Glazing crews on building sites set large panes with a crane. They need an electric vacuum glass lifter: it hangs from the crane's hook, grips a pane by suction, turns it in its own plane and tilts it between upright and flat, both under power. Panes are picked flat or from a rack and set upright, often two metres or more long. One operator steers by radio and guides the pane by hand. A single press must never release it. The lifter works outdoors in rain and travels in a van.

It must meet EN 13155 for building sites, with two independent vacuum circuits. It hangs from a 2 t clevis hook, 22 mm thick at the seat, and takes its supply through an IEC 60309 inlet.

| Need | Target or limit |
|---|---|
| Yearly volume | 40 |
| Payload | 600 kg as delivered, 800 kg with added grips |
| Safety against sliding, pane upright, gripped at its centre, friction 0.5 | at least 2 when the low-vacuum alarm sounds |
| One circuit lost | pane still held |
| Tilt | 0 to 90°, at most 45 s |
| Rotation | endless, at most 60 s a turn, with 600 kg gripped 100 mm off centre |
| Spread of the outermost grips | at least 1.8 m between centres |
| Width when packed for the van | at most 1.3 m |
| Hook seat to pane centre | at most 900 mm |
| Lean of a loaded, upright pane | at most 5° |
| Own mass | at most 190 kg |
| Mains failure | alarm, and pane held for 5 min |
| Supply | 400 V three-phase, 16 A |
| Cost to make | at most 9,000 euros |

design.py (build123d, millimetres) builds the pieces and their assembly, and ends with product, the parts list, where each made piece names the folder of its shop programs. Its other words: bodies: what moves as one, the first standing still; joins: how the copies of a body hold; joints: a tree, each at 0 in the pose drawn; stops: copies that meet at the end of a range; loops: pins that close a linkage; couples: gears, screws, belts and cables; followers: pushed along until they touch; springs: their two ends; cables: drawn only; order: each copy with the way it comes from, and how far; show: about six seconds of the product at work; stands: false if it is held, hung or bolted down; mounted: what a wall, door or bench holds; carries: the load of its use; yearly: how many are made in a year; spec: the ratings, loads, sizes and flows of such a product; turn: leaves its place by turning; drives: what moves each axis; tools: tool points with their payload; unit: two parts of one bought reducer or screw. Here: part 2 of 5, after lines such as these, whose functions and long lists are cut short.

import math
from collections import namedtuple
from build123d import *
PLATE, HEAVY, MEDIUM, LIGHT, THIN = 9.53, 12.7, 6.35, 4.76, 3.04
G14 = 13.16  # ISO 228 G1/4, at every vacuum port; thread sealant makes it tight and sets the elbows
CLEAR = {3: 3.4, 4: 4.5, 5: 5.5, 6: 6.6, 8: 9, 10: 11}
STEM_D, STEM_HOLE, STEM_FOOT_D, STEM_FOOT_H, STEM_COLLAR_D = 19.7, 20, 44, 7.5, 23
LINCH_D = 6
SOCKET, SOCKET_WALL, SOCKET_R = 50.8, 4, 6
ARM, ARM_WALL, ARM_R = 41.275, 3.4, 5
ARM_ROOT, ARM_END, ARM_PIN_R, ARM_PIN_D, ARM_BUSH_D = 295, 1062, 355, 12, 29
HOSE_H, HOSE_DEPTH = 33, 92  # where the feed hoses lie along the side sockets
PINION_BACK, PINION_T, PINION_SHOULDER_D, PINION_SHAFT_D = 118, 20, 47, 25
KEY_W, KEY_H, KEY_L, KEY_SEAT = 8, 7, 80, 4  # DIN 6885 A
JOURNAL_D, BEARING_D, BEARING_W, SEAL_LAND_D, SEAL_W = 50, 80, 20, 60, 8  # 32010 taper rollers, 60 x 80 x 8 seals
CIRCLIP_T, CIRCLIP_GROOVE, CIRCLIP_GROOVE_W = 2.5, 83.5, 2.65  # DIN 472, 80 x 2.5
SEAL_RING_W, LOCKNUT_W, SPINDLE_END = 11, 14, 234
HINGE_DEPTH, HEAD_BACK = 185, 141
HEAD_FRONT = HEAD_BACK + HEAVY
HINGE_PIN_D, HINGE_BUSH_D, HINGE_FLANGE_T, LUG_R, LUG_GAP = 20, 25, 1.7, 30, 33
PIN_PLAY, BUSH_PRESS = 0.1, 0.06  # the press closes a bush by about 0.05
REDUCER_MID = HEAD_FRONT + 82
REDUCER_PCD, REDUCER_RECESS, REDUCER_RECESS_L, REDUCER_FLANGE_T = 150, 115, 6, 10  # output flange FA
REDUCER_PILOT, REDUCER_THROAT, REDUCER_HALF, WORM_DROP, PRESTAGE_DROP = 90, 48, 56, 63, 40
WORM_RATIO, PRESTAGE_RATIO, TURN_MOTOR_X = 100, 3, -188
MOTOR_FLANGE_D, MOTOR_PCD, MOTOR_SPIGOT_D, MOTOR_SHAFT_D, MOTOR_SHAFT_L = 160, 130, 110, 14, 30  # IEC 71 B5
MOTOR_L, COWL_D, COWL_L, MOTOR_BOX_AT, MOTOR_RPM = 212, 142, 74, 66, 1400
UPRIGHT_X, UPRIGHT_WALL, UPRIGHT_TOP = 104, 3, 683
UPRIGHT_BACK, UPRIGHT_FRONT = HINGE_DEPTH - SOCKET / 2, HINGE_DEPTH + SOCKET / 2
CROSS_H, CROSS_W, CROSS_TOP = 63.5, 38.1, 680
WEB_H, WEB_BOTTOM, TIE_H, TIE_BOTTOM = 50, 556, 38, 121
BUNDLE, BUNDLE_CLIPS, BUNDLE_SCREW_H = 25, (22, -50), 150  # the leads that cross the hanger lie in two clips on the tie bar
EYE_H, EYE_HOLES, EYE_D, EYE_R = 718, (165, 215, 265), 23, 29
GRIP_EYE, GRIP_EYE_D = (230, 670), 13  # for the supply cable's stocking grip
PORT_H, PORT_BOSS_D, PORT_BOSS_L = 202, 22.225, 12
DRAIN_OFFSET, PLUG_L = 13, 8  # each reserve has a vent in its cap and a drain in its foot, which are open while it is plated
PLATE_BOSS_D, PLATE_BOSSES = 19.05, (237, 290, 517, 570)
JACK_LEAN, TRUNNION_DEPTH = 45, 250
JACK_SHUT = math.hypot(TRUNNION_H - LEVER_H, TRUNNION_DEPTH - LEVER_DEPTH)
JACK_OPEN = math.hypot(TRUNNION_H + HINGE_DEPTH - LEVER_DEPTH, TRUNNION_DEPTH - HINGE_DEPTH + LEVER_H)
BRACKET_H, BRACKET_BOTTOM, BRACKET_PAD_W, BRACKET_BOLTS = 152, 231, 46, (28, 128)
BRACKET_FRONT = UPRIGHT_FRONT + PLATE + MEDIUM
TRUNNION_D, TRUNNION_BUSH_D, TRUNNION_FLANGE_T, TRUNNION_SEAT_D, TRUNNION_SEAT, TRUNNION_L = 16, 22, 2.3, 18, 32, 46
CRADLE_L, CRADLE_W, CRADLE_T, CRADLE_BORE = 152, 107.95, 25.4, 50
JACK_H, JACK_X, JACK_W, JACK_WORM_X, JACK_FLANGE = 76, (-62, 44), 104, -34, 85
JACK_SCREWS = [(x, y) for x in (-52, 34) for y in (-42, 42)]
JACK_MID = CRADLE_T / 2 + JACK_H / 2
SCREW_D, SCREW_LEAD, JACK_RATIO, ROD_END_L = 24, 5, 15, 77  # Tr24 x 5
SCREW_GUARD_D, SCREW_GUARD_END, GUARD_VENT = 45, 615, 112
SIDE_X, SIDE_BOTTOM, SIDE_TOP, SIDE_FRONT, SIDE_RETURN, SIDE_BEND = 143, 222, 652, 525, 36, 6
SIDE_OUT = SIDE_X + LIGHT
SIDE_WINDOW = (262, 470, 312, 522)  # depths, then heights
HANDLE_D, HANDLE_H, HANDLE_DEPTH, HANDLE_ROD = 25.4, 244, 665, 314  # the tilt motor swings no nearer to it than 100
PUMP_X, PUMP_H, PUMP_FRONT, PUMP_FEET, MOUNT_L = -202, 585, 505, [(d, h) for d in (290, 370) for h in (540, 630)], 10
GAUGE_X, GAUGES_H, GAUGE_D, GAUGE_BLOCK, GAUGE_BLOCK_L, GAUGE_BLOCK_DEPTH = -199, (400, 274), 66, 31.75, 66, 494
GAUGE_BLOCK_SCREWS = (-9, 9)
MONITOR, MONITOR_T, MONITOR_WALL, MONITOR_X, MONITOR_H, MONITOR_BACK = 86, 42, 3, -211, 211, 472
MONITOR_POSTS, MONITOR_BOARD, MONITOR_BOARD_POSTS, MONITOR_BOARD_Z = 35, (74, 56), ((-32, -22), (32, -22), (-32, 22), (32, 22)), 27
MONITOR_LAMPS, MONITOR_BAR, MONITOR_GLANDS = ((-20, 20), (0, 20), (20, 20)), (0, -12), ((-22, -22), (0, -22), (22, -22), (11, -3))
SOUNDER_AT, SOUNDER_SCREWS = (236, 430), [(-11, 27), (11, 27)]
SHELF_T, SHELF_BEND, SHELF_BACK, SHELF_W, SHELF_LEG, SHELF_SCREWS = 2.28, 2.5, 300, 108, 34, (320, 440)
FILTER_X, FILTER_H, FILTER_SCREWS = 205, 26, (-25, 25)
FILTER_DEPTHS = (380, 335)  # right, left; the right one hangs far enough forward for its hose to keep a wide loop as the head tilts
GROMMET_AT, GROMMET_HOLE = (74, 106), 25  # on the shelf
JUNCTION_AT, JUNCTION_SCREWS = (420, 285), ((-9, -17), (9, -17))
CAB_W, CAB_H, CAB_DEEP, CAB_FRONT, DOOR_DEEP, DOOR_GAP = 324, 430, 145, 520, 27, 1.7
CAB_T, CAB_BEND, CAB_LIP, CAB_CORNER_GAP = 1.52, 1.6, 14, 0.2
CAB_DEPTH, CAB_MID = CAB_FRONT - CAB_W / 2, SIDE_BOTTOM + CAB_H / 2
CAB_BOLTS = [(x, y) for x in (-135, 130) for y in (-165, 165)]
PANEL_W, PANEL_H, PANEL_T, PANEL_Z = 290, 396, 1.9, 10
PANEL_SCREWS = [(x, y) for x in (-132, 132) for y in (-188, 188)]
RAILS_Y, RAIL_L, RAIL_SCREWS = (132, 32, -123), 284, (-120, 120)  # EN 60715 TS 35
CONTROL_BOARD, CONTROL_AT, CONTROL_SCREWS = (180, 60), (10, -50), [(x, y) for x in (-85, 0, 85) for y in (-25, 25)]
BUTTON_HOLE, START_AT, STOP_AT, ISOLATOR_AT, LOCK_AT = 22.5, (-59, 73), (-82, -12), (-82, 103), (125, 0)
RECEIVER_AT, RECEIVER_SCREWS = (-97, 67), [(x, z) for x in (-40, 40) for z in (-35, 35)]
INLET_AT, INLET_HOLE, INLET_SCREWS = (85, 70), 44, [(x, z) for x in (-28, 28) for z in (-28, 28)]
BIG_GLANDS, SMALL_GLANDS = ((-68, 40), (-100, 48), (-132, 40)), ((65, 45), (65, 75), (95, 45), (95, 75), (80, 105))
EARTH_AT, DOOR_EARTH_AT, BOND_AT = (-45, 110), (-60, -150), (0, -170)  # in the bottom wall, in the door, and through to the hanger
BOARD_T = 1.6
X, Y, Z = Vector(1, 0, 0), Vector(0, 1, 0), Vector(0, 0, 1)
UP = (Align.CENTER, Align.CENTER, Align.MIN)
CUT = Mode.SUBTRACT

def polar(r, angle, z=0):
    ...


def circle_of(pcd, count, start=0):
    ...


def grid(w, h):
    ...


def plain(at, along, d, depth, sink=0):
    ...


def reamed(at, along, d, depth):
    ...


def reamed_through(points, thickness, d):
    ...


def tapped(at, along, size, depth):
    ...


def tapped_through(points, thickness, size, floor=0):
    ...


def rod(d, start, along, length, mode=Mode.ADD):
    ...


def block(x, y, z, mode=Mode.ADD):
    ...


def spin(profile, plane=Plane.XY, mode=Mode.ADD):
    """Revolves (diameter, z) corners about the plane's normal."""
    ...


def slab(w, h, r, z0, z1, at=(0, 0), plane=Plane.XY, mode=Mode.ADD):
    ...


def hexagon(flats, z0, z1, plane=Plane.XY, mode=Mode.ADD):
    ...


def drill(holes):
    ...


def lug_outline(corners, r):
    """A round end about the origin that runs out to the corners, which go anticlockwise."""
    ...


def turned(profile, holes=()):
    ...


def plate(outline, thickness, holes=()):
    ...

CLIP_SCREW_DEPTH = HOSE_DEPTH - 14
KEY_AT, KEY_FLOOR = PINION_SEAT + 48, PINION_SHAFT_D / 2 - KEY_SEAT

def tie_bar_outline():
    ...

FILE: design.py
TIE_BAR_HOLES = tapped_through([(x, BUNDLE_SCREW_H - TIE_BOTTOM) for x in BUNDLE_CLIPS], MEDIUM, 4)


def make_tie_bar():
    return plate(tie_bar_outline(), MEDIUM, TIE_BAR_HOLES)


def lifting_lug_outline():
    """It sits on the crosspiece and reaches down its front"""
    back, front, top = EYE_HOLES[0] - HINGE_DEPTH - EYE_R, EYE_HOLES[-1] - HINGE_DEPTH + EYE_R, EYE_H - CROSS_TOP + EYE_R
    with BuildSketch() as outline:
        Polygon((back, 0), (CROSS_W / 2, 0), (CROSS_W / 2, 10 - CROSS_H), (CROSS_W / 2 + 14, 10 - CROSS_H), (front, 10), (front, top), (back, top), align=None)
        fillet(outline.vertices().filter_by(lambda v: v.Y > 5), EYE_R - 4)
        with Locations(*[(d - HINGE_DEPTH, EYE_H - CROSS_TOP) for d in EYE_HOLES]):
            Circle(EYE_D / 2, mode=CUT)
        with Locations((GRIP_EYE[0] - HINGE_DEPTH, GRIP_EYE[1] - CROSS_TOP)):
            Circle(GRIP_EYE_D / 2, mode=CUT)
    return outline.sketch


def make_lifting_lug():
    return plate(lifting_lug_outline(), HEAVY)


def boss_profile(d, length):
    return [(0, 0), (d, 0), (d, length - 0.5), (d - 1, length), (0, length)]


PLATE_BOSS_L = SIDE_X - UPRIGHT_X - SOCKET / 2
PLATE_BOSS_HOLES, PORT_BOSS_HOLES = tapped_through([(0, 0)], PLATE_BOSS_L, 8), tapped_through([(0, 0)], PORT_BOSS_L, G14)


def make_plate_boss():
    return turned(boss_profile(PLATE_BOSS_D, PLATE_BOSS_L), PLATE_BOSS_HOLES)


def make_port_boss():
    return turned(boss_profile(PORT_BOSS_D, PORT_BOSS_L), PORT_BOSS_HOLES)


def bracket_outline(width):
    with BuildSketch() as outline:
        RectangleRounded(width, BRACKET_H, 3)
    return outline.sketch


BRACKET_PAD_HOLES = tapped_through(grid(*BRACKET_BOLTS), PLATE, 8)


def make_bracket_pad():
    return plate(bracket_outline(BRACKET_PAD_W), PLATE, BRACKET_PAD_HOLES)  # it keeps the bolt holes out of the reserve


def bracket_plate_outline():
    with BuildSketch() as outline:
        add(bracket_outline(SOCKET))
        with Locations(*grid(*BRACKET_BOLTS)):
            Circle(CLEAR[8] / 2, mode=CUT)
    return outline.sketch


def make_bracket_plate():
    return plate(bracket_plate_outline(), MEDIUM)


def bracket_lug_outline():
    foot = BRACKET_FRONT - TRUNNION_DEPTH
    return lug_outline([(foot, 30), (foot, -56)], 22)


BRACKET_LUG_HOLES = reamed_through([(0, 0)], PLATE, TRUNNION_BUSH_D)


def make_bracket_lug():
    return plate(bracket_lug_outline(), PLATE, BRACKET_LUG_HOLES)


CRADLE_HOLES = [reamed((hand * CRADLE_L / 2, 0, 0), X * -hand, TRUNNION_SEAT_D, TRUNNION_SEAT + 1) for hand in (1, -1)]


def make_cradle():
    with BuildPart() as part:
        Box(CRADLE_L, CRADLE_W, CRADLE_T)
        Hole(CRADLE_BORE / 2)
        with Locations(*JACK_SCREWS):
            Hole(CLEAR[8] / 2)
        drill(CRADLE_HOLES)
    return part.part


TRUNNION_PROFILE = [(0, 0), (TRUNNION_SEAT_D - 1, 0), (TRUNNION_SEAT_D + 0.04, 2), (TRUNNION_SEAT_D + 0.04, TRUNNION_SEAT), (TRUNNION_D - PIN_PLAY, TRUNNION_SEAT),
                    (TRUNNION_D - PIN_PLAY, TRUNNION_L - 1), (TRUNNION_D - 2, TRUNNION_L), (0, TRUNNION_L)]


def make_trunnion():
    return turned(TRUNNION_PROFILE)  # its shoulder lies behind the bush, so it can't work out


# ---------------------------------------------------------------- Side plates and what they carry. Their origin is the lowest boss's line on the bottom edge.
def on_side(d, h):
    return d - HINGE_DEPTH, h - SIDE_BOTTOM


SIDE_BEND_AT = UPRIGHT_BACK + SIDE_BEND - HINGE_DEPTH
SHELF_SCREW_H = SIDE_BOTTOM + SHELF_LEG - 11
LEFT_PLATE_CUTS = [*[(on_side(*p), CLEAR[6]) for p in PUMP_FEET], *[(on_side(GAUGE_BLOCK_DEPTH, h + dh), CLEAR[5]) for h in GAUGES_H for dh in GAUGE_BLOCK_SCREWS]]
LEFT_PLATE_HOLES = [*tapped_through([on_side(d, SHELF_SCREW_H) for d in SHELF_SCREWS], LIGHT, 4, -LIGHT),
                    *tapped_through([on_side(JUNCTION_AT[0] + d, JUNCTION_AT[1] + h) for d, h in JUNCTION_SCREWS], LIGHT, 4, -LIGHT),
                    *tapped_through([on_side(SOUNDER_AT[0] + d, SOUNDER_AT[1] + h) for d, h in SOUNDER_SCREWS], LIGHT, 4, -LIGHT)]
THROUGH_BOLTS = [*[(*p, CLEAR[6]) for p in CAB_BOLTS], (*BOND_AT, CLEAR[5])]
RIGHT_PLATE_CUTS = [(on_side(CAB_DEPTH - x, CAB_MID + y), d) for x, y, d in THROUGH_BOLTS]


def side_plate_outline(cuts, back=SIDE_BEND_AT):
    (front, top), (nose, bar) = on_side(SIDE_FRONT, SIDE_TOP), on_side(HANDLE_DEPTH, HANDLE_H)
    d0, d1, h0, h1 = SIDE_WINDOW
    with BuildSketch() as outline:
        Polygon((back, 0), (nose + bar, 0), (nose + bar, 2 * bar), (front, 2 * bar + 24), (front, top), (back, top), align=None)
        fillet(outline.vertices().filter_by(lambda v: v.X > 100), 10)
        with Locations(on_side((d0 + d1) / 2, (h0 + h1) / 2)):
            RectangleRounded(d1 - d0, h1 - h0, 20, mode=CUT)
        for at, d in [((nose, bar), CLEAR[8]), *[(on_side(HINGE_DEPTH, h), CLEAR[8]) for h in PLATE_BOSSES], *cuts]:
            with Locations(at):
                Circle(d / 2, mode=CUT)
    return outline.sketch


def bend(t, r, length, plane):
    """A quarter turn of sheet about the plane's normal, in its first quadrant."""
    with Locations(plane.location):
        Cylinder(r + t, length, arc_size=90, align=None)
        Cylinder(r, length, align=UP, mode=CUT)


def side_plate(cuts, holes, mirrored):
    """The return at the back lies behind the upright."""
    high = SIDE_TOP - SIDE_BOTTOM
    with BuildPart() as part:
        extrude(side_plate_outline(cuts), LIGHT)
        bend(LIGHT, SIDE_BEND, high, Plane((SIDE_BEND_AT, 0, LIGHT + SIDE_BEND), -Z, Y))
        block((SIDE_BEND_AT - SIDE_BEND - LIGHT, SIDE_BEND_AT - SIDE_BEND), (0, high), (LIGHT + SIDE_BEND, LIGHT + SIDE_RETURN))
        if mirrored:
            mirror(about=Plane.XY, mode=Mode.REPLACE)
        drill(holes)
    return part.part


def make_right_plate():
    return side_plate(RIGHT_PLATE_CUTS, [], False)


def make_left_plate():
    return side_plate(LEFT_PLATE_CUTS, LEFT_PLATE_HOLES, True)


HANDLE_WALL, HANDLE_PLUG_L, HANDLE_COLLAR = 2, 12, 2
HANDLE_BORE, HANDLE_END = HANDLE_D - 2 * HANDLE_WALL, SIDE_X - HANDLE_COLLAR
HANDLE_PLUG_D = HANDLE_BORE - 0.4


def make_handle():
    return turned([(HANDLE_BORE, -HANDLE_END), (HANDLE_D, -HANDLE_END), (HANDLE_D, HANDLE_END), (HANDLE_BORE, HANDLE_END)])


HANDLE_PLUG_PROFILE = [(8.5, 0), (HANDLE_D, 0), (HANDLE_D, HANDLE_COLLAR), (HANDLE_PLUG_D, HANDLE_COLLAR), (HANDLE_PLUG_D, HANDLE_PLUG_L - 1), (HANDLE_PLUG_D - 2, HANDLE_PLUG_L), (8.5, HANDLE_PLUG_L)]


def make_handle_plug():
    return turned(HANDLE_PLUG_PROFILE)  # it centres the handle on its tie rod


GAUGE_PORT = -GAUGE_X - SIDE_OUT
GAUGE_BLOCK_HOLES = [*[tapped((x, 0, 0), Z, 5, 13) for x in GAUGE_BLOCK_SCREWS], plain((0, GAUGE_BLOCK / 2, GAUGE_PORT), -Y, 8, GAUGE_BLOCK), *[tapped((0, hand * GAUGE_BLOCK / 2, GAUGE_PORT), Y * -hand, G14, 10) for hand in (1, -1)],
                     plain((GAUGE_BLOCK / 2, 0, GAUGE_PORT), -X, 4.2, GAUGE_BLOCK / 2), tapped((GAUGE_BLOCK / 2, 0, GAUGE_PORT), -X, 5, 6)]


def make_gauge_block():
    """Gauge in front, vacuum switch behind, sensing tube from the side"""
    with BuildPart() as part:
        Box(GAUGE_BLOCK, GAUGE_BLOCK, GAUGE_BLOCK_L, align=UP)
        drill(GAUGE_BLOCK_HOLES)
    return part.part


# The shelf's x runs out from the side plate, y toward the operator, z up.
SHELF_L, SHELF_KNEE = MONITOR_BACK - SHELF_BACK, SHELF_T + SHELF_BEND
SHELF_LEG_END, SHELF_LIP_START, SHELF_LIP = SHELF_L - 16, 18, MONITOR_H + MONITOR / 2 - SIDE_BOTTOM
SHELF_FLOOR_HOLES = [(FILTER_X - SIDE_OUT + x, FILTER_DEPTHS[1] - SHELF_BACK) for x in FILTER_SCREWS]
SHELF_LEG_HOLES = [(d - SHELF_BACK, SHELF_SCREW_H - SIDE_BOTTOM) for d in SHELF_SCREWS]
SHELF_LIP_HOLES = [(-MONITOR_X - SIDE_OUT + x, MONITOR_H + MONITOR_POSTS - SIDE_BOTTOM) for x in (-MONITOR_POSTS, MONITOR_POSTS)]


def make_shelf():
    """Carries the left filter and the monitor"""
    with BuildPart() as part:
        block((SHELF_KNEE, SHELF_W), (0, SHELF_L - SHELF_KNEE), (0, SHELF_T))
        bend(SHELF_T, SHELF_BEND, SHELF_LEG_END, Plane((SHELF_KNEE, 0, SHELF_KNEE), -Z, Y))
        block((0, SHELF_T), (0, SHELF_LEG_END), (SHELF_KNEE, SHELF_LEG))
        bend(SHELF_T, SHELF_BEND, SHELF_W - SHELF_LIP_START, Plane((SHELF_LIP_START, SHELF_L - SHELF_KNEE, SHELF_KNEE), -Z, X))
        block((SHELF_LIP_START, SHELF_W), (SHELF_L - SHELF_T, SHELF_L), (SHELF_KNEE, SHELF_LIP))
        for x, y in SHELF_FLOOR_HOLES:
            rod(CLEAR[4], (x, y, 0), Z, SHELF_T, CUT)
        rod(GROMMET_HOLE, (*GROMMET_AT, 0), Z, SHELF_T, CUT)
        for y, z in SHELF_LEG_HOLES:
            rod(CLEAR[4], (0, y, z), X, SHELF_T, CUT)
        for x, z in SHELF_LIP_HOLES:
            rod(CLEAR[3], (x, SHELF_L, z), -Y, SHELF_T, CUT)
    return part.part


MONITOR_CORNERS, WINDOW_T, LENS_D, LENS_AT = grid(2 * MONITOR_POSTS, 2 * MONITOR_POSTS), 2, 11, (0, 1)
MONITOR_CEILING = MONITOR_T - MONITOR_WALL


def make_monitor_case():
    with BuildPart() as part:
        slab(MONITOR, MONITOR, 10, 0, MONITOR_T)
        chamfer(part.edges().group_by(Axis.Z)[-1], 1.5)
        slab(MONITOR - 2 * MONITOR_WALL, MONITOR - 2 * MONITOR_WALL, 7, 0, MONITOR_CEILING, mode=CUT)
        for p in MONITOR_CORNERS:
            rod(10, (*p, 0), Z, MONITOR_CEILING)
            rod(2.3, (*p, 0), Z, 13, CUT)
        for p in MONITOR_BOARD_POSTS:
            rod(7, (*p, MONITOR_BOARD_Z + BOARD_T), Z, MONITOR_CEILING - MONITOR_BOARD_Z - BOARD_T)
            rod(2.3, (*p, MONITOR_BOARD_Z), Z, 11, CUT)
        for p in MONITOR_LAMPS:
            slab(12, 12, 1, MONITOR_CEILING, MONITOR_T, p, mode=CUT)
        slab(54, 11, 1, MONITOR_CEILING, MONITOR_T, MONITOR_BAR, mode=CUT)
        rod(LENS_D + 0.2, (*LENS_AT, MONITOR_CEILING), Z, MONITOR_WALL, CUT)
    return part.part


def monitor_window_outline():
    with BuildSketch() as outline:
        Rectangle(56, 60)
        Rectangle(66, 34)
        with Locations(LENS_AT):
            Circle(LENS_D / 2 + 0.1, mode=CUT)
    return outline.sketch


def make_monitor_window():
    return plate(monitor_window_outline(), WINDOW_T)


def monitor_back_outline():
    with BuildSketch() as outline:
        RectangleRounded(MONITOR, MONITOR, 10)
        with Locations(*MONITOR_CORNERS):
            Circle(CLEAR[3] / 2, mode=CUT)
        with Locations(*MONITOR_GLANDS):
            Circle(6.15, mode=CUT)
    return outline.sketch


def make_monitor_back():
    return plate(monitor_back_outline(), THIN)


def circuit_board(size, holes):
    with BuildPart() as part:
        Box(*size, BOARD_T, align=UP)
        with Locations(*holes):
            Hole(1.6)
    return part.part


def make_monitor_board():
    return circuit_board(MONITOR_BOARD, MONITOR_BOARD_POSTS)


def make_control_board():
    return circuit_board(CONTROL_BOARD, CONTROL_SCREWS)


# ---------------------------------------------------------------- Cabinet
CAB_KNEE = CAB_T + CAB_BEND
# Holes by wall: (along the wall, z, diameter); the wall is named by the way it faces.
CABINET_WALLS = {"-x": [(*START_AT, BUTTON_HOLE)], "+x": [],
                 "+y": [*[(RECEIVER_AT[0] + x, RECEIVER_AT[1] + z, CLEAR[4]) for x, z in RECEIVER_SCREWS], (*RECEIVER_AT, 14), *[(INLET_AT[0] + x, INLET_AT[1] + z, CLEAR[4]) for x, z in INLET_SCREWS], (*INLET_AT, INLET_HOLE)],
                 "-y": [(*EARTH_AT, 5), *[(*p, 16.3) for p in BIG_GLANDS], *[(*p, 12.3) for p in SMALL_GLANDS], *[(CAB_DEPTH - FILTER_DEPTHS[0], FILTER_X - SIDE_OUT + z, CLEAR[4]) for z in FILTER_SCREWS]]}
CABINET_FLOOR = [*THROUGH_BOLTS, *[(*p, 7.1) for p in PANEL_SCREWS]]
DOOR_FLOOR = [(x, -y, BUTTON_HOLE) for x, y in (STOP_AT, ISOLATOR_AT, LOCK_AT)] + [(DOOR_EARTH_AT[0], -DOOR_EARTH_AT[1], 5)]


def tray(deep, floor_holes, wall_holes):
    """Four walls folded up, the long ones with a lip turned in; the corners are welded shut."""
    with BuildPart() as part:
        for plane, across, span, lipped in ((Plane.YZ, CAB_H, CAB_W, False), (Plane.XZ, CAB_W, CAB_H, True)):
            with BuildSketch(plane):
                with Locations((0, deep / 2)):
                    RectangleRounded(across, deep, CAB_KNEE)
                    RectangleRounded(across - 2 * CAB_T, deep - 2 * CAB_T, CAB_BEND, mode=CUT)
                with Locations((0, deep)):
                    Rectangle(across - 2 * CAB_LIP * lipped, 2 * CAB_KNEE, mode=CUT)
            extrude(amount=span / 2 - CAB_KNEE, both=True)
            with BuildSketch(plane):
                with Locations(((across - CAB_T) / 2, CAB_KNEE), ((CAB_T - across) / 2, CAB_KNEE)):
                    Rectangle(CAB_T, deep - CAB_KNEE * (1 + lipped), align=(Align.CENTER, Align.MIN))
            extrude(amount=span / 2 - CAB_T - CAB_CORNER_GAP, both=True)
        for x, y, d in floor_holes:
            rod(d, (x, y, 0), Z, CAB_T, CUT)
        for wall, holes in wall_holes.items():
            out, along, half = (X, Y, CAB_W / 2) if "x" in wall else (Y, X, CAB_H / 2)
            out = out * int(wall[0] + "1")
            for u, z, d in holes:
                rod(d, out * half + along * u + Z * z, -out, CAB_T, CUT)
    return part.part


def make_cabinet():
    return tray(CAB_DEEP, CABINET_FLOOR, CABINET_WALLS)


def make_door():
    return tray(DOOR_DEEP, DOOR_FLOOR, {})


def sill_outline():
    with BuildSketch() as outline:
        Rectangle(CAB_W - 2 * CAB_LIP - 2 * CAB_CORNER_GAP, CAB_LIP - CAB_T)
    return outline.sketch


def make_sill():
    return plate(sill_outline(), CAB_T)  # the lip of a short wall, welded in


GASKET_T = 2.5


def gasket_outline():
    with BuildSketch() as outline:
        RectangleRounded(CAB_W - 7, CAB_H - 7, 3)
        RectangleRounded(CAB_W - 2 * CAB_LIP, CAB_H - 2 * CAB_LIP, 2, mode=CUT)
    return outline.sketch


def make_gasket():
    return plate(gasket_outline(), GASKET_T)


CONTROL_POSTS = [(CONTROL_AT[0] + x, CONTROL_AT[1] + y) for x, y in CONTROL_SCREWS]
RAIL_POSTS = [(x, y) for y in RAILS_Y for x in RAIL_SCREWS]


def panel_outline():
    with BuildSketch() as outline:
        RectangleRounded(PANEL_W, PANEL_H, 5)
        with Locations(*PANEL_SCREWS):
            Circle(CLEAR[4] / 2, mode=CUT)
        with Locations(*CONTROL_POSTS):
            Circle(2.1, mode=CUT)
        with Locations(*RAIL_POSTS):
            Circle(2.7, mode=CUT)
    return outline.sketch


def make_panel():
    return plate(panel_outline(), PANEL_T)


# ---------------------------------------------------------------- Standard parts
HEAD_D, KEY_FLATS, NUT_FLATS, NUT_H = {3: 5.5, 4: 7, 5: 8.5, 6: 10, 8: 13, 10: 16}, {3: 2.5, 4: 3, 5: 4, 6: 5, 8: 6, 10: 8}, {5: 8, 6: 10, 8: 13, 10: 16}, {5: 4.7, 6: 5.2, 8: 6.8}
HEX_HEAD_H = {6: 4, 8: 5.3, 10: 6.4}
AXIS_X, AXIS_Y = Plane.YZ, Plane((0, 0, 0), X, Y)


def shank(d, length):
    return [(0, -length), (0.8 * d, -length), (d, 0.1 * d - length)]


def cap_screw(d, length):
    with BuildPart() as part:
        spin([*shank(d, length), (d, 0), (HEAD_D[d], 0), (HEAD_D[d], 0.9 * d), (HEAD_D[d] - 0.2 * d, d), (0, d)])
        hexagon(KEY_FLATS[d], 0.45 * d, d, mode=CUT)
    return part.part


def button_screw(d, length):
    with BuildPart() as part:
        spin([*shank(d, length), (d, 0), (1.9 * d, 0), (1.9 * d, 0.08 * d), (1.7 * d, 0.22 * d), (0.8 * d, 0.55 * d), (0, 0.55 * d)])
        hexagon(0.62 * d, 0.2 * d, d, mode=CUT)
    return part.part


def countersunk_screw(d, length):
    with BuildPart() as part:
        spin([*shank(d, length), (d, -0.62 * d), (2.24 * d, 0), (0, 0)])
        hexagon(0.62 * d, -0.44 * d, 0, mode=CUT)
    return part.part


def tapping_screw(length):
    with BuildPart() as part:
        spin([(0, -length), (0.6, -length), (2.9, 2.3 - length), (2.9, 0), (5.5, 0), (5.5, 1.4), (3.6, 2.4), (0, 2.4)])
        block((-1.4, 1.4), (-0.3, 0.3), (1.1, 2.4), CUT)
        block((-0.3, 0.3), (-1.4, 1.4), (1.1, 2.4), CUT)
    return part.part


def hex_bolt(d, length):
    with BuildPart() as part:
        spin([*shank(d, length), (d, 0), (0, 0)])
        hexagon(NUT_FLATS[d], 0, HEX_HEAD_H[d])
    return part.part


def nut(d, flats=None, high=None, collar=0):
    with BuildPart() as part:
        hexagon(flats or NUT_FLATS[d], 0, high or NUT_H[d])
        if collar:
            spin([(0, NUT_H[d]), (1.52 * d, NUT_H[d]), (1.3 * d, NUT_H[d] + collar), (0, NUT_H[d] + collar)])
        Hole(d / 2)
    return part.part


def cap_nut(d):
    with BuildPart() as part:
        hexagon(NUT_FLATS[d], 0, 0.8 * d)
        rod(1.56 * d, (0, 0, 0), Z, 1.1 * d)
        with Locations((0, 0, 1.1 * d)):
            Sphere(0.77 * d)
        rod(d, (0, 0, 0), Z, 1.37 * d, CUT)
    return part.part


def spring_pin(d, length):
    """As fitted: free, it is 0.5 larger."""
    with BuildPart() as part:
        spin([(0.62 * d, 0), (0.9 * d, 0), (d, 0.2 * d), (d, length - 0.2 * d), (0.9 * d, length), (0.62 * d, length)])
        block((0, d), (-0.4, 0.4), (0, length), CUT)
    return part.part


def ring(outer, inner, length):
    return turned([(inner, 0), (outer, 0), (outer, length), (inner, length)])


GLANDS = {12: (15, 16.8, 22, 6.5), 16: (19, 21.2, 25, 10)}


def gland(d):
    flats, dome, high, bore = GLANDS[d]
    with BuildPart() as part:
        spin([(0, -8), (d, -8), (d, 0), (0.95 * d, 0), (0.95 * d, 5.5), (dome, 5.5), (dome, high - 5), (0.95 * d, high), (0, high)])
        hexagon(flats, 0, 3.5)
        Hole(bore / 2)
    return part.part


def o_ring(bore, cord):
    with BuildPart() as part:
        Torus((bore + cord) / 2, cord / 2)
    return part.part


def make_key():
    with BuildPart() as part:
        with BuildSketch():
            SlotOverall(KEY_L, KEY_W)
        extrude(amount=KEY_H)
    return part.part


def make_bearing_cup():
    return turned([(69, 0), (BEARING_D - 1, 0), (BEARING_D, 0.5), (BEARING_D, 15.5), (77, 15.5), (69, 1.5)])


def make_bearing_cone():
    """With its rollers; z = 0 is the cup's back face."""
    with BuildPart() as part:
        spin([(JOURNAL_D, 0.5), (59, 0.5), (59, 2), (57.5, 2), (63.6, 15.5), (67, 15.5), (67, BEARING_W), (JOURNAL_D + 1, BEARING_W), (JOURNAL_D, BEARING_W - 0.5)])
        with PolarLocations(31.45, 18):
            with Locations(Location((0, 0, 2.8), (0, 14.5, 0))):
                Cone(3.2, 3.65, 11.6, align=UP)
    return part.part


def make_circlip():
    with BuildPart() as part:
        with BuildSketch():
            Circle(CIRCLIP_GROOVE / 2)
            with Locations((0, 1.5)):
                Circle(CIRCLIP_GROOVE / 2 - 5.5, mode=CUT)
            with Locations(polar(35.5, 75), polar(35.5, 105)):
                Circle(4.2)
                Circle(1.5, mode=CUT)
            with Locations((0, 38)):
                Rectangle(9, 12, mode=CUT)
        extrude(amount=CIRCLIP_T)
    return part.part


def lip_seal(outer, inner, wide):
    return turned([(outer, 0), (outer, wide), (outer - 4, wide), (outer - 4, 2), (inner + 5, 2), (inner + 4, wide - 1), (inner, wide - 2), (inner, wide - 3), (inner + 2, 0)])


def make_locknut():
    with BuildPart() as part:
        spin([(JOURNAL_D, 0), (61, 0), (68, 2), (68, LOCKNUT_W), (JOURNAL_D, LOCKNUT_W)])
        with PolarLocations(34, 4):
            Box(6, 6, 3 * LOCKNUT_W, mode=CUT)
    return part.part


LINCH_RING_R, LINCH_RING_AT = 19, (STEM_D / 2 + 1.26 - 19, 0, 4.35)


def make_linch_ring():
    """It snaps down round the stem's end."""
    with BuildPart() as part:
        with Locations(LINCH_RING_AT):
            Torus(LINCH_RING_R, 1.25)
    return part.part


def make_linch_pin():
    with BuildPart() as part:
        rod(LINCH_D, (-24, 0, 0), X, 40)
        block((-31, -22), (-4.5, 4.5), (-3, 7))
        with Locations(LINCH_RING_AT):
            Torus(LINCH_RING_R, 1.27, mode=CUT)
    return part.part


BAIL_D, ARM_PIN_L, ARM_PIN_HEAD = 3, SOCKET + 12, 8


def make_arm_pin():
    d = ARM_PIN_D - 0.1
    return turned([(0, -ARM_PIN_L), (d - 3, -ARM_PIN_L), (d, 2 - ARM_PIN_L), (d, 0), (18, 0), (18, ARM_PIN_HEAD - 1), (16, ARM_PIN_HEAD), (0, ARM_PIN_HEAD)], [plain((-9, 0, ARM_PIN_HEAD / 2), X, BAIL_D + 0.1, 18)])


def make_arm_pin_bail():
    """From the pin's head round the back of the socket, and over its tip."""
    x, back, top, tip = (ARM_PIN_D + BAIL_D) / 2, (SOCKET + BAIL_D) / 2, ARM_PIN_HEAD / 2, -SOCKET - BAIL_D / 2
    with BuildPart() as part:
        with BuildLine():
            for hand in (1, -1):
                FilletPolyline((hand * 2, 0, top), (hand * 11, 0, top), (hand * 11, back + 2, top), (hand * x, back, tip + 12), (hand * x, back + 1, tip), (hand * x, 0, tip), radius=2)
            ThreePointArc((x, 0, tip), (0, -x, tip), (-x, 0, tip))
        with BuildSketch(Plane((2, 0, top), z_dir=X)):
            Circle(BAIL_D / 2)
        sweep()
    return part.part


# ---------------------------------------------------------------- Hook and shackle
BOW_D, BOW_R, BOW_RISE, BOW_LEG_X, BOW_EYE_D, BOLT_D, BOLT_L = 19, 35, 61, 25, 46, 22, 90  # bow shackle of 4.75 t
BOW_OUT = BOW_LEG_X + BOW_D / 2 + 0.5
HOOK_D, HOOK_R = 22, 29
HOOK_SEAT = BOW_RISE + BOW_R - BOW_D / 2 - HOOK_D / 2 + HOOK_R


def make_shackle_bow():
    with BuildPart() as part:
        with Locations((0, BOW_RISE, 0)):
            Torus(BOW_R, BOW_D / 2)
        waist = BOW_RISE - math.sqrt(BOW_R**2 - BOW_LEG_X**2)
        block((-50, 50), (0, waist - 4), (-10, 10), CUT)
        for x in (-BOW_LEG_X, BOW_LEG_X):
            rod(BOW_D + 0.6, (x, 0, 0), Y, waist + 1)
            rod(BOW_EYE_D, (x - BOW_D / 2 - 0.5, 0, 0), X, BOW_D + 1)
        rod(BOLT_D + 0.6, (-50, 0, 0), X, 100, CUT)
    return part.part


def make_shackle_bolt():
    with BuildPart() as part:
        rod(BOLT_D, (0, 0, 0), -Z, BOLT_L)
        hexagon(32, 0, 14)
    return part.part


def make_crane_hook():
    """Its y is up, and it opens toward +x."""
    with BuildPart() as part:
        with Locations(Rot(0, 0, 150)):
            Torus(HOOK_R, HOOK_D / 2, major_angle=235, align=None)
        with Locations(polar(HOOK_R, 25)):
            Sphere(HOOK_D / 2 + 0.3)
        with Locations(polar(HOOK_R, 150)):
            Sphere(HOOK_D / 2 + 0.3)
        rod(HOOK_D - 0.6, polar(HOOK_R, 150), polar(1, 62), 48)
        with BuildSketch(Plane.YZ):
            Polygon((48, -13), (66, -24), (100, -26), (100, 26), (66, 24), (48, 13), align=None)
            with Locations((96, 0)):
                Rectangle(14, 24, mode=CUT)
        extrude(amount=17, both=True)
    return part.part


def make_hook_latch():
    """A sprung strip."""
    with BuildPart() as part:
        with BuildSketch():
            Polygon((17, 56), (17.8, 56), (17.8, 52), (26.7, 23.6), (25.9, 23.6), (17, 51.9), align=None)
        extrude(amount=11, both=True)
    return part.part


# ---------------------------------------------------------------- IEC 71 B5 motors: z runs out along the shaft from the flange, the terminal box stands on +y.
MOTOR_BOLTS = circle_of(MOTOR_PCD, 4, 45)

MOTOR_BEARINGS, MOTOR_BACK, BRAKE_D = (-20, -160), -162, 85
TILT_BOX, TURN_BOX = (76, 116), (70, 92)  # floor and top; the flat one stays 25 under the monitor at 90 degrees


def make_motor_frame(box_floor):
    with BuildPart() as part:
        spin([(0, 3.5), (MOTOR_SPIGOT_D, 3.5), (MOTOR_SPIGOT_D, 0), (MOTOR_FLANGE_D, 0), (MOTOR_FLANGE_D, -10), (98, -10), (98, -36), (118, -42), (118, -150), (100, MOTOR_BACK), (0, MOTOR_BACK)])
        with Locations((0, 0, -146)):
            with PolarLocations(63, 28):
                Box(12, 2.6, 100, align=UP)
            with PolarLocations(63, 4, 45):
                Cylinder(7, 14, align=UP)
        with Locations((0, 0, -59)):  # lugs of the front shield
            with PolarLocations(60, 4, 45):
                Cylinder(7.5, 19, align=UP)
                with Locations((0, 0, 19)):
                    Cylinder(4.2, 3.5, align=UP)
        slab(64, 58, 4, 50, box_floor, (0, MOTOR_BOX_AT + 12), AXIS_Y)
        spin([(0, -22), (90, -22), (90, -38), (108, -44), (108, -146), (0, -146)], mode=CUT)
        rod(35, (0, 0, MOTOR_BEARINGS[0] - 3), Z, 14, CUT)
        rod(35, (0, 0, MOTOR_BEARINGS[1]), Z, 15, CUT)
        Hole(8)
        with Locations(*MOTOR_BOLTS):
            Cylinder(CLEAR[8] / 2, 20, mode=CUT)
    return part.part


def make_motor_stator():
    return turned([(63, -122), (63, -62), (68, -62), (68, -47), (94, -47), (96, -62), (108, -62), (108, -122), (96, -122), (94, -138), (68, -138), (68, -122)])


def make_motor_rotor():
    """Shaft, cage and fan"""
    with BuildPart() as part:
        spin([(0, MOTOR_SHAFT_L), (MOTOR_SHAFT_D - 1, MOTOR_SHAFT_L), (MOTOR_SHAFT_D, MOTOR_SHAFT_L - 0.5), (MOTOR_SHAFT_D, 0), (15, 0), (15, -20), (20, -20), (20, -62), (62, -62), (62, -122), (20, -122), (20, -149), (15, -149),
              (15, -186), (104, -186), (104, -188), (24, -190), (24, -203), (0, -203)])
        block((-2.5, 2.5), (4, 9), (5, 25))
        with Locations((0, 0, -201)):
            with PolarLocations(30, 7):
                Box(38, 2, 14, align=UP)
    return part.part


def make_motor_brake():
    return ring(BRAKE_D, 18, 21)  # spring-applied, under the cowl


def make_motor_cowl():
    start = COWL_L - MOTOR_L
    with BuildPart() as part:
        spin([(0, -MOTOR_L), (108, -MOTOR_L), (COWL_D, 22 - MOTOR_L), (COWL_D, start), (0, start)])
        fillet(part.edges().filter_by(GeomType.CIRCLE).group_by(Axis.Z)[1], 24)
        spin([(0, 1.2 - MOTOR_L), (106, 1.2 - MOTOR_L), (130, 17 - MOTOR_L), (COWL_D - 2, 33 - MOTOR_L), (COWL_D - 2, start), (0, start)], mode=CUT)
        with Locations(*[(x, y, -MOTOR_L) for x in range(-45, 46, 10) for y in range(-45, 46, 10) if 10 < math.hypot(x, y) < 47]):
            Box(7, 7, 4, mode=CUT)
        for angle in range(45, 360, 90):  # its screws
            rod(7, polar(COWL_D / 2 - 0.5, angle, start - 5), polar(1, angle), 2.6)
    return part.part


def terminal_box(w, length, floor, top, lid, bevel, glands, entries):
    with BuildPart() as part:
        at = (0, MOTOR_BOX_AT)
        slab(w - 4, length - 4, 5, floor, top - lid, at, AXIS_Y)
        slab(w, length, 6, top - lid, top, at, AXIS_Y)
        chamfer(part.edges().group_by(Axis.Y)[-1], bevel)
        slab(w - 9, length - 9, 12, floor + 2.5, top - bevel - 2, at, AXIS_Y, CUT)
        for x, z in grid(w - 13, length - 13):  # the lid's screws lie sunk in its corners
            rod(9, (x, top, z - MOTOR_BOX_AT), -Y, bevel + 1, CUT)
            rod(6.5, (x, top - bevel - 1, z - MOTOR_BOX_AT), Y, 2.4)
        for at_gland in glands:
            spin([(0, -1), (19, -1), (19, 4), (16, 4), (16, 6), (19, 6), (19, 17), (14, 22), (0, 22)], Plane(at_gland, z_dir=X))
            rod(9.5, at_gland - X * 4, X, 30, CUT)
        block((-22, 22), (floor + 2.5, floor + 12), (-14 - MOTOR_BOX_AT, 14 - MOTOR_BOX_AT))
        for entry in entries:
            rod(16, entry, X, 9, CUT)
    return part.part


TILT_GLAND, TURN_GLANDS = Vector(-43, 92, -MOTOR_BOX_AT - 18), [Vector(39, 80.5, -MOTOR_BOX_AT + z) for z in (11, -11)]


def make_tilt_motor_box():
    return terminal_box(90, 86, *TILT_BOX, 10, 5, [], [TILT_GLAND])


def make_turn_motor_box():
    return terminal_box(82, 78, *TURN_BOX, 5, 2, TURN_GLANDS, [])


# ---------------------------------------------------------------- Worm reducer with pre-stage: its origin is the middle of the output, z along it.
REDUCER_FOOT = HEAD_FRONT - REDUCER_MID
WORM_AXIS, PRESTAGE_AXIS = Plane((0, -WORM_DROP, 0), Y, X), Plane((0, -WORM_DROP - PRESTAGE_DROP, 0), Y, X)
REDUCER_INPUT, WORM_BEARINGS, PRESTAGE_GEAR = -92, (-66, 52), (-180, -162)
REDUCER_CLIP_AT = (-67.5, 54, 51)


def make_reducer_case():
    with BuildPart() as part:
        slab(136, 166, 10, -36, 36, (0, -15))
        spin([(0, -52), (104, -52), (108, -44), (132, -40), (132, 40), (126, 44), (96, 47), (88, 53), (0, 53)])
        spin([(0, REDUCER_INPUT), (120, REDUCER_INPUT), (120, REDUCER_INPUT + 9), (66, REDUCER_INPUT + 9), (66, -70), (74, -70), (74, 72), (0, 72)], WORM_AXIS)
        for x, y in ((-54, 54), (54, 54), (-54, -84), (54, -84)):
            slab(36, 36, 6, -51, 51, (x, y))
            slab(22, 22, 4, 42, 51, (x - math.copysign(2, x), y - math.copysign(2, y)), mode=CUT)
            rod(9, (x - math.copysign(4, x), y - math.copysign(4, y), 30), Z, 14, CUT)
        with PolarLocations(47.5, 8):
            Cylinder(7.5, 53, align=UP)
        with PolarLocations(59, 8):
            Box(13, 3, 48.5, align=UP)
        for p in circle_of(120, 8, 22.5):  # the cover's screws
            rod(8.5, (*p, 40), Z, 9)
            hexagon(4, 46, 49, Plane((*p, 0)), CUT)
        with BuildSketch(Plane.XY.offset(-45)):  # the web between the lower feet
            Polygon((-37, -67), (-37, -101), (-28, -101), (-20, -90), (20, -90), (28, -101), (37, -101), (37, -67), align=None)
        extrude(amount=90)
        hexagon(14, 60, 74, Plane((0, 0, 14), X, Y))  # oil plug
        spin([(0, 70), (56, 70), (56, 75), (52, 77), (0, 77)], WORM_AXIS)
        with Locations((0, 0, 53)):
            with PolarLocations(47.5, 8):
                Hole(3.4, 12)
        with BuildSketch(Plane.XY.offset(REDUCER_FOOT)):  # output flange
            Circle(90)
            Rectangle(142, 142, rotation=45, mode=Mode.INTERSECT)
        extrude(amount=REDUCER_FLANGE_T)
        rod(102, (0, 0, REDUCER_FOOT), Z, 32)
        rod(REDUCER_RECESS, (0, 0, REDUCER_FOOT), Z, REDUCER_RECESS_L, CUT)
        for p in circle_of(REDUCER_PCD, 4):
            rod(CLEAR[10], (*p, REDUCER_FOOT), Z, REDUCER_FLANGE_T, CUT)
        rod(4, REDUCER_CLIP_AT, -Z, 9, CUT)
        spin([(0, -90), (REDUCER_THROAT, -90), (REDUCER_THROAT, -60), (75, -60), (75, -24), (116, -24), (116, 24), (75, 24), (75, 60), (0, 60)], mode=CUT)
        spin([(0, REDUCER_INPUT), (22, REDUCER_INPUT), (22, WORM_BEARINGS[0]), (47, WORM_BEARINGS[0]), (47, WORM_BEARINGS[1] + 14), (0, WORM_BEARINGS[1] + 14)], WORM_AXIS, CUT)
    return part.part


def make_prestage_case():
    with BuildPart() as part:
        spin([(0, REDUCER_INPUT), (120, REDUCER_INPUT), (120, REDUCER_INPUT - 10), (84, REDUCER_INPUT - 10), (84, TURN_MOTOR_X + 10), (0, TURN_MOTOR_X + 10)], WORM_AXIS)
        spin([(0, -106), (44, -106), (70, TURN_MOTOR_X + 10), (MOTOR_FLANGE_D, TURN_MOTOR_X + 10), (MOTOR_FLANGE_D, TURN_MOTOR_X), (0, TURN_MOTOR_X)], PRESTAGE_AXIS)
        with Locations(WORM_AXIS.offset(-138).location):
            with PolarLocations(47, 4, 45):
                Cylinder(10, 37, align=UP)
                Cylinder(5.5, 6, align=(Align.CENTER, Align.CENTER, Align.MAX))
        with Locations(PRESTAGE_AXIS.offset(TURN_MOTOR_X + 9).location):
            with PolarLocations(34, 3, 90, 270):
                Box(28, 5, 48, align=UP)
        spin([(0, REDUCER_INPUT), (22, REDUCER_INPUT), (22, -140), (47, -140), (47, -156), (70, -156), (70, TURN_MOTOR_X + 5), (0, TURN_MOTOR_X + 5)], WORM_AXIS, CUT)
        spin([(0, -150), (30, -150), (30, TURN_MOTOR_X + 4), (MOTOR_SPIGOT_D, TURN_MOTOR_X + 4), (MOTOR_SPIGOT_D, TURN_MOTOR_X), (0, TURN_MOTOR_X)], PRESTAGE_AXIS, CUT)
        for p in MOTOR_BOLTS:
            rod(8, PRESTAGE_AXIS.from_local_coords((*p, TURN_MOTOR_X)), X, 14, CUT)
    return part.part


def make_reducer_wheel():
    """Bronze wheel on the hollow output shaft."""
    with BuildPart() as part:
        spin([(PINION_SHAFT_D, 1 - REDUCER_HALF), (PINION_SHAFT_D + 2, -REDUCER_HALF), (45, -REDUCER_HALF), (45, -25), (54, -25), (54, -8), (90, -8), (90, -13), (104, -13), (104, 13), (90, 13), (90, 8), (54, 8), (54, 25), (45, 25), (45, REDUCER_HALF), (PINION_SHAFT_D, REDUCER_HALF)])
        block((-KEY_W / 2, KEY_W / 2), (0, KEY_FLOOR + KEY_H + 0.3), (-REDUCER_HALF, REDUCER_HALF), CUT)
    return part.part


def make_reducer_worm():
    """With the pre-stage's wheel on its end"""
    a, b = PRESTAGE_GEAR
    return turned([(0, a), (59, a), (59, b), (20, b), (20, WORM_BEARINGS[0] + 14), (27, WORM_BEARINGS[0] + 14), (27, -42), (21, -36), (21, 36), (27, 42), (27, WORM_BEARINGS[1]), (20, WORM_BEARINGS[1]), (20, WORM_BEARINGS[1] + 13), (0, WORM_BEARINGS[1] + 13)])


def keyed_sleeve(profile, start):
    with BuildPart() as part:
        spin(profile)
        rod(MOTOR_SHAFT_D, (0, 0, start), Z, MOTOR_SHAFT_L, CUT)
        block((-2.5, 2.5), (0, 9.2), (start, start + MOTOR_SHAFT_L), CUT)
    return part.part


def make_prestage_pinion():
    return keyed_sleeve([(0, 6), (20.4, 6), (20.4, 34), (0, 34)], 1)


# ---------------------------------------------------------------- Screw jack: its origin is on the trunnions, z up the screw, the motor toward -y.
JACK_FOOT, JACK_TOP = CRADLE_T / 2, CRADLE_T / 2 + JACK_H
JACK_WORM_AXIS = Plane((JACK_WORM_X, 0, JACK_MID), -X, Y)
JACK_BEARINGS = (-44, 35)
SAFETY_NUT_D, SAFETY_NUT = 34, (29, 47)


def make_jack_case():
    with BuildPart() as part:
        slab(JACK_X[1] - JACK_X[0], JACK_W, 4, JACK_FOOT, JACK_TOP, (sum(JACK_X) / 2, 0))
        spin([(0, -JACK_FOOT - 4), (CRADLE_BORE - 3, -JACK_FOOT - 4), (CRADLE_BORE - 0.2, -JACK_FOOT), (CRADLE_BORE - 0.2, JACK_FOOT + 1), (SCREW_GUARD_D - 3, JACK_FOOT + 1), (SCREW_GUARD_D - 3, JACK_TOP + 14), (0, JACK_TOP + 14)])
        spin([(0, -50), (54, -50), (62, 10 - JACK_FLANGE), (MOTOR_FLANGE_D, 10 - JACK_FLANGE), (MOTOR_FLANGE_D, -JACK_FLANGE), (0, -JACK_FLANGE)], JACK_WORM_AXIS)
        spin([(0, JACK_MID - 28), (52, JACK_MID - 28), (52, JACK_MID - 16), (58, JACK_MID - 16), (58, JACK_MID + 16), (52, JACK_MID + 16), (52, JACK_MID + 28), (0, JACK_MID + 28)], mode=CUT)
        rod(SCREW_D + 0.4, (0, 0, -30), Z, 150, CUT)
        rod(SAFETY_NUT_D + 1, (0, 0, JACK_MID), Z, SAFETY_NUT[1] + 1, CUT)
        spin([(0, 44), (32, 44), (32, -44), (28, -44), (28, 4 - JACK_FLANGE), (MOTOR_SPIGOT_D, 4 - JACK_FLANGE), (MOTOR_SPIGOT_D, -JACK_FLANGE), (0, -JACK_FLANGE)], JACK_WORM_AXIS, CUT)
        for p in JACK_SCREWS:
            rod(8, (*p, JACK_FOOT), Z, 18, CUT)
            rod(7, (*p, JACK_TOP), -Z, 14, CUT)
        for p in MOTOR_BOLTS:
            rod(8, JACK_WORM_AXIS.from_local_coords((*p, -JACK_FLANGE)), Y, 12, CUT)
    return part.part


def make_jack_wheel():
    """Bronze worm wheel and nut in one"""
    with BuildPart() as part:
        spin([(SCREW_D, -27), (35, -27), (35, -16), (48, -16), (48, -9), (52.4, -9), (52.4, 9), (48, 9), (48, 16), (35, 16), (35, 27), (SCREW_D, 27)])
        block((-18, 18), (-3, 3), (22, 27), CUT)
    return part.part


def make_safety_nut():
    """Two dogs turn it with the wheel; it runs free until the wheel's thread is worn through"""
    with BuildPart() as part:
        spin([(SCREW_D, SAFETY_NUT[0]), (SAFETY_NUT_D, SAFETY_NUT[0]), (SAFETY_NUT_D, SAFETY_NUT[1]), (SCREW_D, SAFETY_NUT[1])])
        for hand in (1, -1):
            block((hand * 13, hand * 16.5), (-3, 3), (24, SAFETY_NUT[0]))
    return part.part


def make_jack_worm():
    """z runs in from the motor's flange"""
    return keyed_sleeve([(0, 6), (25, 6), (25, 39), (15, 39), (15, JACK_FLANGE + JACK_BEARINGS[0] + 9), (18, JACK_FLANGE + JACK_BEARINGS[0] + 9), (18, 58), (14.6, 62), (14.6, 108), (18, 112), (18, JACK_FLANGE + JACK_BEARINGS[1]),
                         (15, JACK_FLANGE + JACK_BEARINGS[1]), (15, 128), (0, 128)], 1)


SCREW_STOP = JACK_TOP + 14 + JACK_OPEN - JACK_SHUT + 3


def make_jack_screw():
    collar = ROD_END_L - JACK_SHUT
    return turned([(0, collar - 26), (20, collar - 26), (20, collar), (30, collar), (30, collar + 8), (SCREW_D - 0.2, collar + 8), (SCREW_D - 0.2, SCREW_STOP), (36, SCREW_STOP), (36, SCREW_STOP + 14), (0, SCREW_STOP + 14)])


def make_screw_guard():
    return turned([(SCREW_GUARD_D - 3, JACK_TOP), (SCREW_GUARD_D, JACK_TOP), (SCREW_GUARD_D, SCREW_GUARD_END), (SCREW_GUARD_D - 3, SCREW_GUARD_END)], [plain((0, -SCREW_GUARD_D / 2, GUARD_VENT), Y, 6, 2)])


def make_guard_plug():
    d = SCREW_GUARD_D - 3 + 0.08  # pressed into the tube
    return turned([(0, 0), (d, 0), (d, -9), (d - 1, -10), (d - 4, -10), (d - 4, -2), (0, -2)])


ROD_END_W = 25  # ISO 12240-4, series K


def make_rod_end():
    with BuildPart() as part:
        spin([(0, -ROD_END_W / 2), (24.3, -ROD_END_W / 2), (30, -9), (48, -9), (50, -8), (50, 8), (48, 9), (30, 9), (24.3, ROD_END_W / 2), (0, ROD_END_W / 2)], AXIS_X)
        spin([(0, 14), (17, 14), (27.5, 36), (27.5, ROD_END_L - 10), (30, ROD_END_L - 10), (30, ROD_END_L), (0, ROD_END_L)])
        rod(HINGE_PIN_D, (-20, 0, 0), X, 40, CUT)
        rod(20, (0, 0, ROD_END_L), -Z, 33, CUT)
    return part.part


# ---------------------------------------------------------------- Vacuum parts. A fitting's origin is on the face of its port, z outward.
G14_L, AIR_BORE, FERRULE_D, ELBOW_RISE, ELBOW_REACH, BARB_L, COUPLING_L, FITTING_L = 9, 7, 15, 15, 32, 26, 46, 16


def port_stem():
    rod(G14, (0, 0, 0), -Z, G14_L)
    hexagon(17, 0, 6)


def ferrule(end, way, d=FERRULE_D, lump=None):
    """The hose's end with its clamp, up to the point where the free hose starts."""
    rod(d, end, -way, 13)
    if lump is not None:
        rod(5, end - way * 6 + lump * (d / 2) - way.cross(lump) * 6, way.cross(lump), 12)


def make_barb():
    with BuildPart() as part:
        port_stem()
        rod(11, (0, 0, 0), Z, BARB_L)
        ferrule(Z * BARB_L, Z)
        Hole(AIR_BORE / 2)
    return part.part


COUPLING_SOCKET = [(0, 6), (13, 6), (13, 10), (16, 10), (16, 25), (11, 27)]


def make_coupling():
    with BuildPart() as part:
        port_stem()
        spin([*COUPLING_SOCKET, (11, COUPLING_L), (0, COUPLING_L)])
        ferrule(Z * COUPLING_L, Z)
        Hole(AIR_BORE / 2)
    return part.part


def make_spare_coupling():
    """The socket alone: its poppet stays shut until the hose of a further pad is plugged in."""
    with BuildPart() as part:
        port_stem()
        spin([*COUPLING_SOCKET, (9, 27), (9, 15), (0, 15)])
        rod(AIR_BORE, (0, 0, -G14_L), Z, G14_L + 11, CUT)
    return part.part


def elbow(rise, reach, sleeve=0, d=FERRULE_D, lump=None):
    with BuildPart() as part:
        port_stem()
        spin([(0, 6), (14, 6), (14, rise + 5), (10, rise + 7), (0, rise + 7)])
        rod(11, (0, 0, rise), X, reach)
        if sleeve:
            rod(16, (18, 0, rise), X, sleeve)
        ferrule(Vector(reach, 0, rise), X, d, lump)
        rod(AIR_BORE, (0, 0, -G14_L), Z, G14_L + rise + 3, CUT)
        rod(6, (0, 0, rise), X, reach, CUT)
    return part.part


def make_pad_elbow():
    return elbow(ELBOW_RISE, ELBOW_REACH, lump=Y)


OUTLET_REACH, FEED_OFFSET, FEED_REACH, CHECK_RISE = 62, 17, 30, 34


def make_elbow_coupling():
    return elbow(ELBOW_RISE, OUTLET_REACH, 22, lump=Z)


def make_check_valve():
    return elbow(CHECK_RISE, ELBOW_REACH, d=12)  # angle pattern


def make_feed_elbow():
    """Two elbows, which bring the feed hose in from the socket's side."""
    with BuildPart() as part:
        port_stem()
        spin([(0, 6), (14, 6), (14, FEED_OFFSET + 5), (10, FEED_OFFSET + 7), (0, FEED_OFFSET + 7)])
        rod(12, (0, 0, FEED_OFFSET), X, HOSE_H)
        spin([(0, FEED_OFFSET - 8), (10, FEED_OFFSET - 8), (14, FEED_OFFSET - 6), (14, FEED_OFFSET + 12), (11, FEED_OFFSET + 12), (11, FEED_OFFSET + FEED_REACH), (0, FEED_OFFSET + FEED_REACH)], Plane((HOSE_H, 0, 0)))
        ferrule(Vector(HOSE_H, 0, FEED_OFFSET + FEED_REACH), Z)
        rod(AIR_BORE, (0, 0, -G14_L), Z, G14_L + FEED_OFFSET + 3, CUT)
        rod(6, (0, 0, FEED_OFFSET), X, HOSE_H, CUT)
        rod(AIR_BORE, (HOSE_H, 0, FEED_OFFSET - 3.5), Z, FEED_REACH + 4, CUT)
    return part.part


def make_reserve_plug():
    with BuildPart() as part:
        spin([*shank(G14, PLUG_L), (G14, 0), (0, 0)])
        hexagon(7, -5, 0, mode=CUT)
    return part.part


def make_tube_fitting():
    with BuildPart() as part:
        rod(5, (0, 0, 0), -Z, 4)
        hexagon(10, 0, 6)
        rod(10, (0, 0, 6), Z, FITTING_L - 6)
        Hole(1.5)
    return part.part


HOSE, MAIN_HOSE, MOTOR_CABLE, CLIP_OFFSET, LARGE_CLIP_OFFSET, CLIP_T = 12, 15, 9, HOSE_DEPTH - CLIP_SCREW_DEPTH, 22, 1.4


def hose_clip(hose, offset):
    """A rubber-lined P-clip: the screw is at the origin, and the hose runs along y."""
    with BuildPart() as part:
        block((-6, offset), (-6, 6), (0, CLIP_T))
        rod(hose + 3.2, (offset, -6, hose / 2 + 1.6), Y, 12)
        rod(hose + 0.2, (offset, -6, hose / 2 + 1.6), Y, 12, CUT)
        rod(CLEAR[4], (0, 0, 0), Z, CLIP_T, CUT)
    return part.part


TIE_EYES = {(0, 0): MAIN_HOSE, (0, 11.8): MOTOR_CABLE}


def make_cable_tie():
    with BuildPart() as part:
        for more, mode in ((2.4, Mode.ADD), (0, CUT)):
            for at, d in TIE_EYES.items():
                rod(d + more, (*at, -2.4), Z, 4.8, mode)
        block((-12, -8), (-3, 3), (-3, 3))
    return part.part


STRAP_HOSE = (-ARM / 2 - 6.2, 10)


def make_strap():
    """Round the arm and its hose."""
    with BuildPart() as part:
        with BuildSketch():
            RectangleRounded(ARM + 4, ARM + 4, ARM_R + 2)
            with Locations(STRAP_HOSE):
                Circle(8.2)
            RectangleRounded(ARM, ARM, ARM_R, mode=CUT)
            with Locations(STRAP_HOSE):
                Circle(6.3, mode=CUT)
        extrude(amount=13, both=True)
    return part.part


VALVE, VALVE_MID, VALVE_OUT, COIL_END = 28, 20, 56, 52
COIL_PLUG = Vector(31, 0, VALVE_MID + 43)


def make_valve_body():
    with BuildPart() as part:
        port_stem()
        slab(VALVE, VALVE, 2, 6, 6 + VALVE)
        rod(11, (0, 0, 30), Z, VALVE_OUT - 30)
        ferrule(Z * VALVE_OUT, Z)
        spin([(0, 13), (12, 13), (12, 19), (9, 26), (0, 26)], Plane((0, 0, VALVE_MID), z_dir=-X))  # release air's silencer
        Hole(AIR_BORE / 2)
    return part.part


def make_valve_coil():
    with BuildPart() as part:
        slab(30, 28, 5, VALVE / 2, COIL_END - 4, (0, VALVE_MID), AXIS_X)
        rod(14, (COIL_END - 4, 0, VALVE_MID), X, 4)
        block((18, 44), (-13, 13), (VALVE_MID + 14, VALVE_MID + 34))
        rod(13, COIL_PLUG, -Z, 9)
    return part.part


FILTER_IN, FILTER_OUT, FILTER_TAP = Vector(-58, 0, -18), Vector(-4, 0, -FILTER_H - 22), Vector(-22, 0, -FILTER_H - 12)


def make_filter():
    """It hangs under its two screws; in at -x, out and sensing tap downward."""
    with BuildPart() as part:
        slab(70, 44, 6, -FILTER_H, 0)
        rod(11, FILTER_IN, X, 25)
        ferrule(FILTER_IN, -X)
        rod(11, FILTER_OUT, Z, 24)
        ferrule(FILTER_OUT, -Z, 18)
        rod(10, FILTER_TAP, Z, 14)
        slab(60, 34, 3, 3 - FILTER_H, -9, mode=CUT)
        rod(AIR_BORE, FILTER_IN, X, 32, CUT)
        rod(AIR_BORE, FILTER_OUT, Z, 27, CUT)
        rod(3, FILTER_TAP, Z, 17, CUT)
        for x in FILTER_SCREWS:
            rod(4, (x, 0, 0), -Z, 7.5, CUT)
    return part.part


JUNCTION_T, JUNCTION_IN, JUNCTION_OUTS = 18, Vector(0, 46, 9), [Vector(-36, y, 9) for y in (11, -5)]


def make_junction():
    """The pump's hose divides here"""
    with BuildPart() as part:
        slab(30, 46, 3, 0, JUNCTION_T)
        rod(11, JUNCTION_IN, -Y, 25)
        ferrule(JUNCTION_IN, Y)
        for end in JUNCTION_OUTS:
            rod(11, end, X, 23)
        rod(AIR_BORE, JUNCTION_IN, -Y, 55, CUT)
        for end in JUNCTION_OUTS:
            rod(5, end, X, 36, CUT)
        with Locations(*JUNCTION_SCREWS):
            Hole(CLEAR[4] / 2)
    return part.part


GAUGE_BACK, GAUGE_T = 10, 28


def make_gauge_case():
    with BuildPart() as part:
        port_stem()
        front = GAUGE_BACK + GAUGE_T
        spin([(0, 6), (13, 6), (13, GAUGE_BACK), (GAUGE_D - 6, GAUGE_BACK), (GAUGE_D - 4, GAUGE_BACK + 2), (GAUGE_D - 4, front - 7), (GAUGE_D, front - 7), (GAUGE_D, front - 1), (GAUGE_D - 2, front), (60, front), (60, GAUGE_BACK + 3), (0, GAUGE_BACK + 3)])
        Hole(1.5)
    return part.part


def make_gauge_dial():
    """0 to -1 bar over 270 degrees."""
    with BuildPart() as part:
        Cylinder(30, 1.2, align=UP)
        with Locations((0, 0, 1.2)):
            with PolarLocations(25.5, 21, -45, 270, endpoint=True):
                Box(4, 0.8, 0.8, mode=CUT)
    return part.part
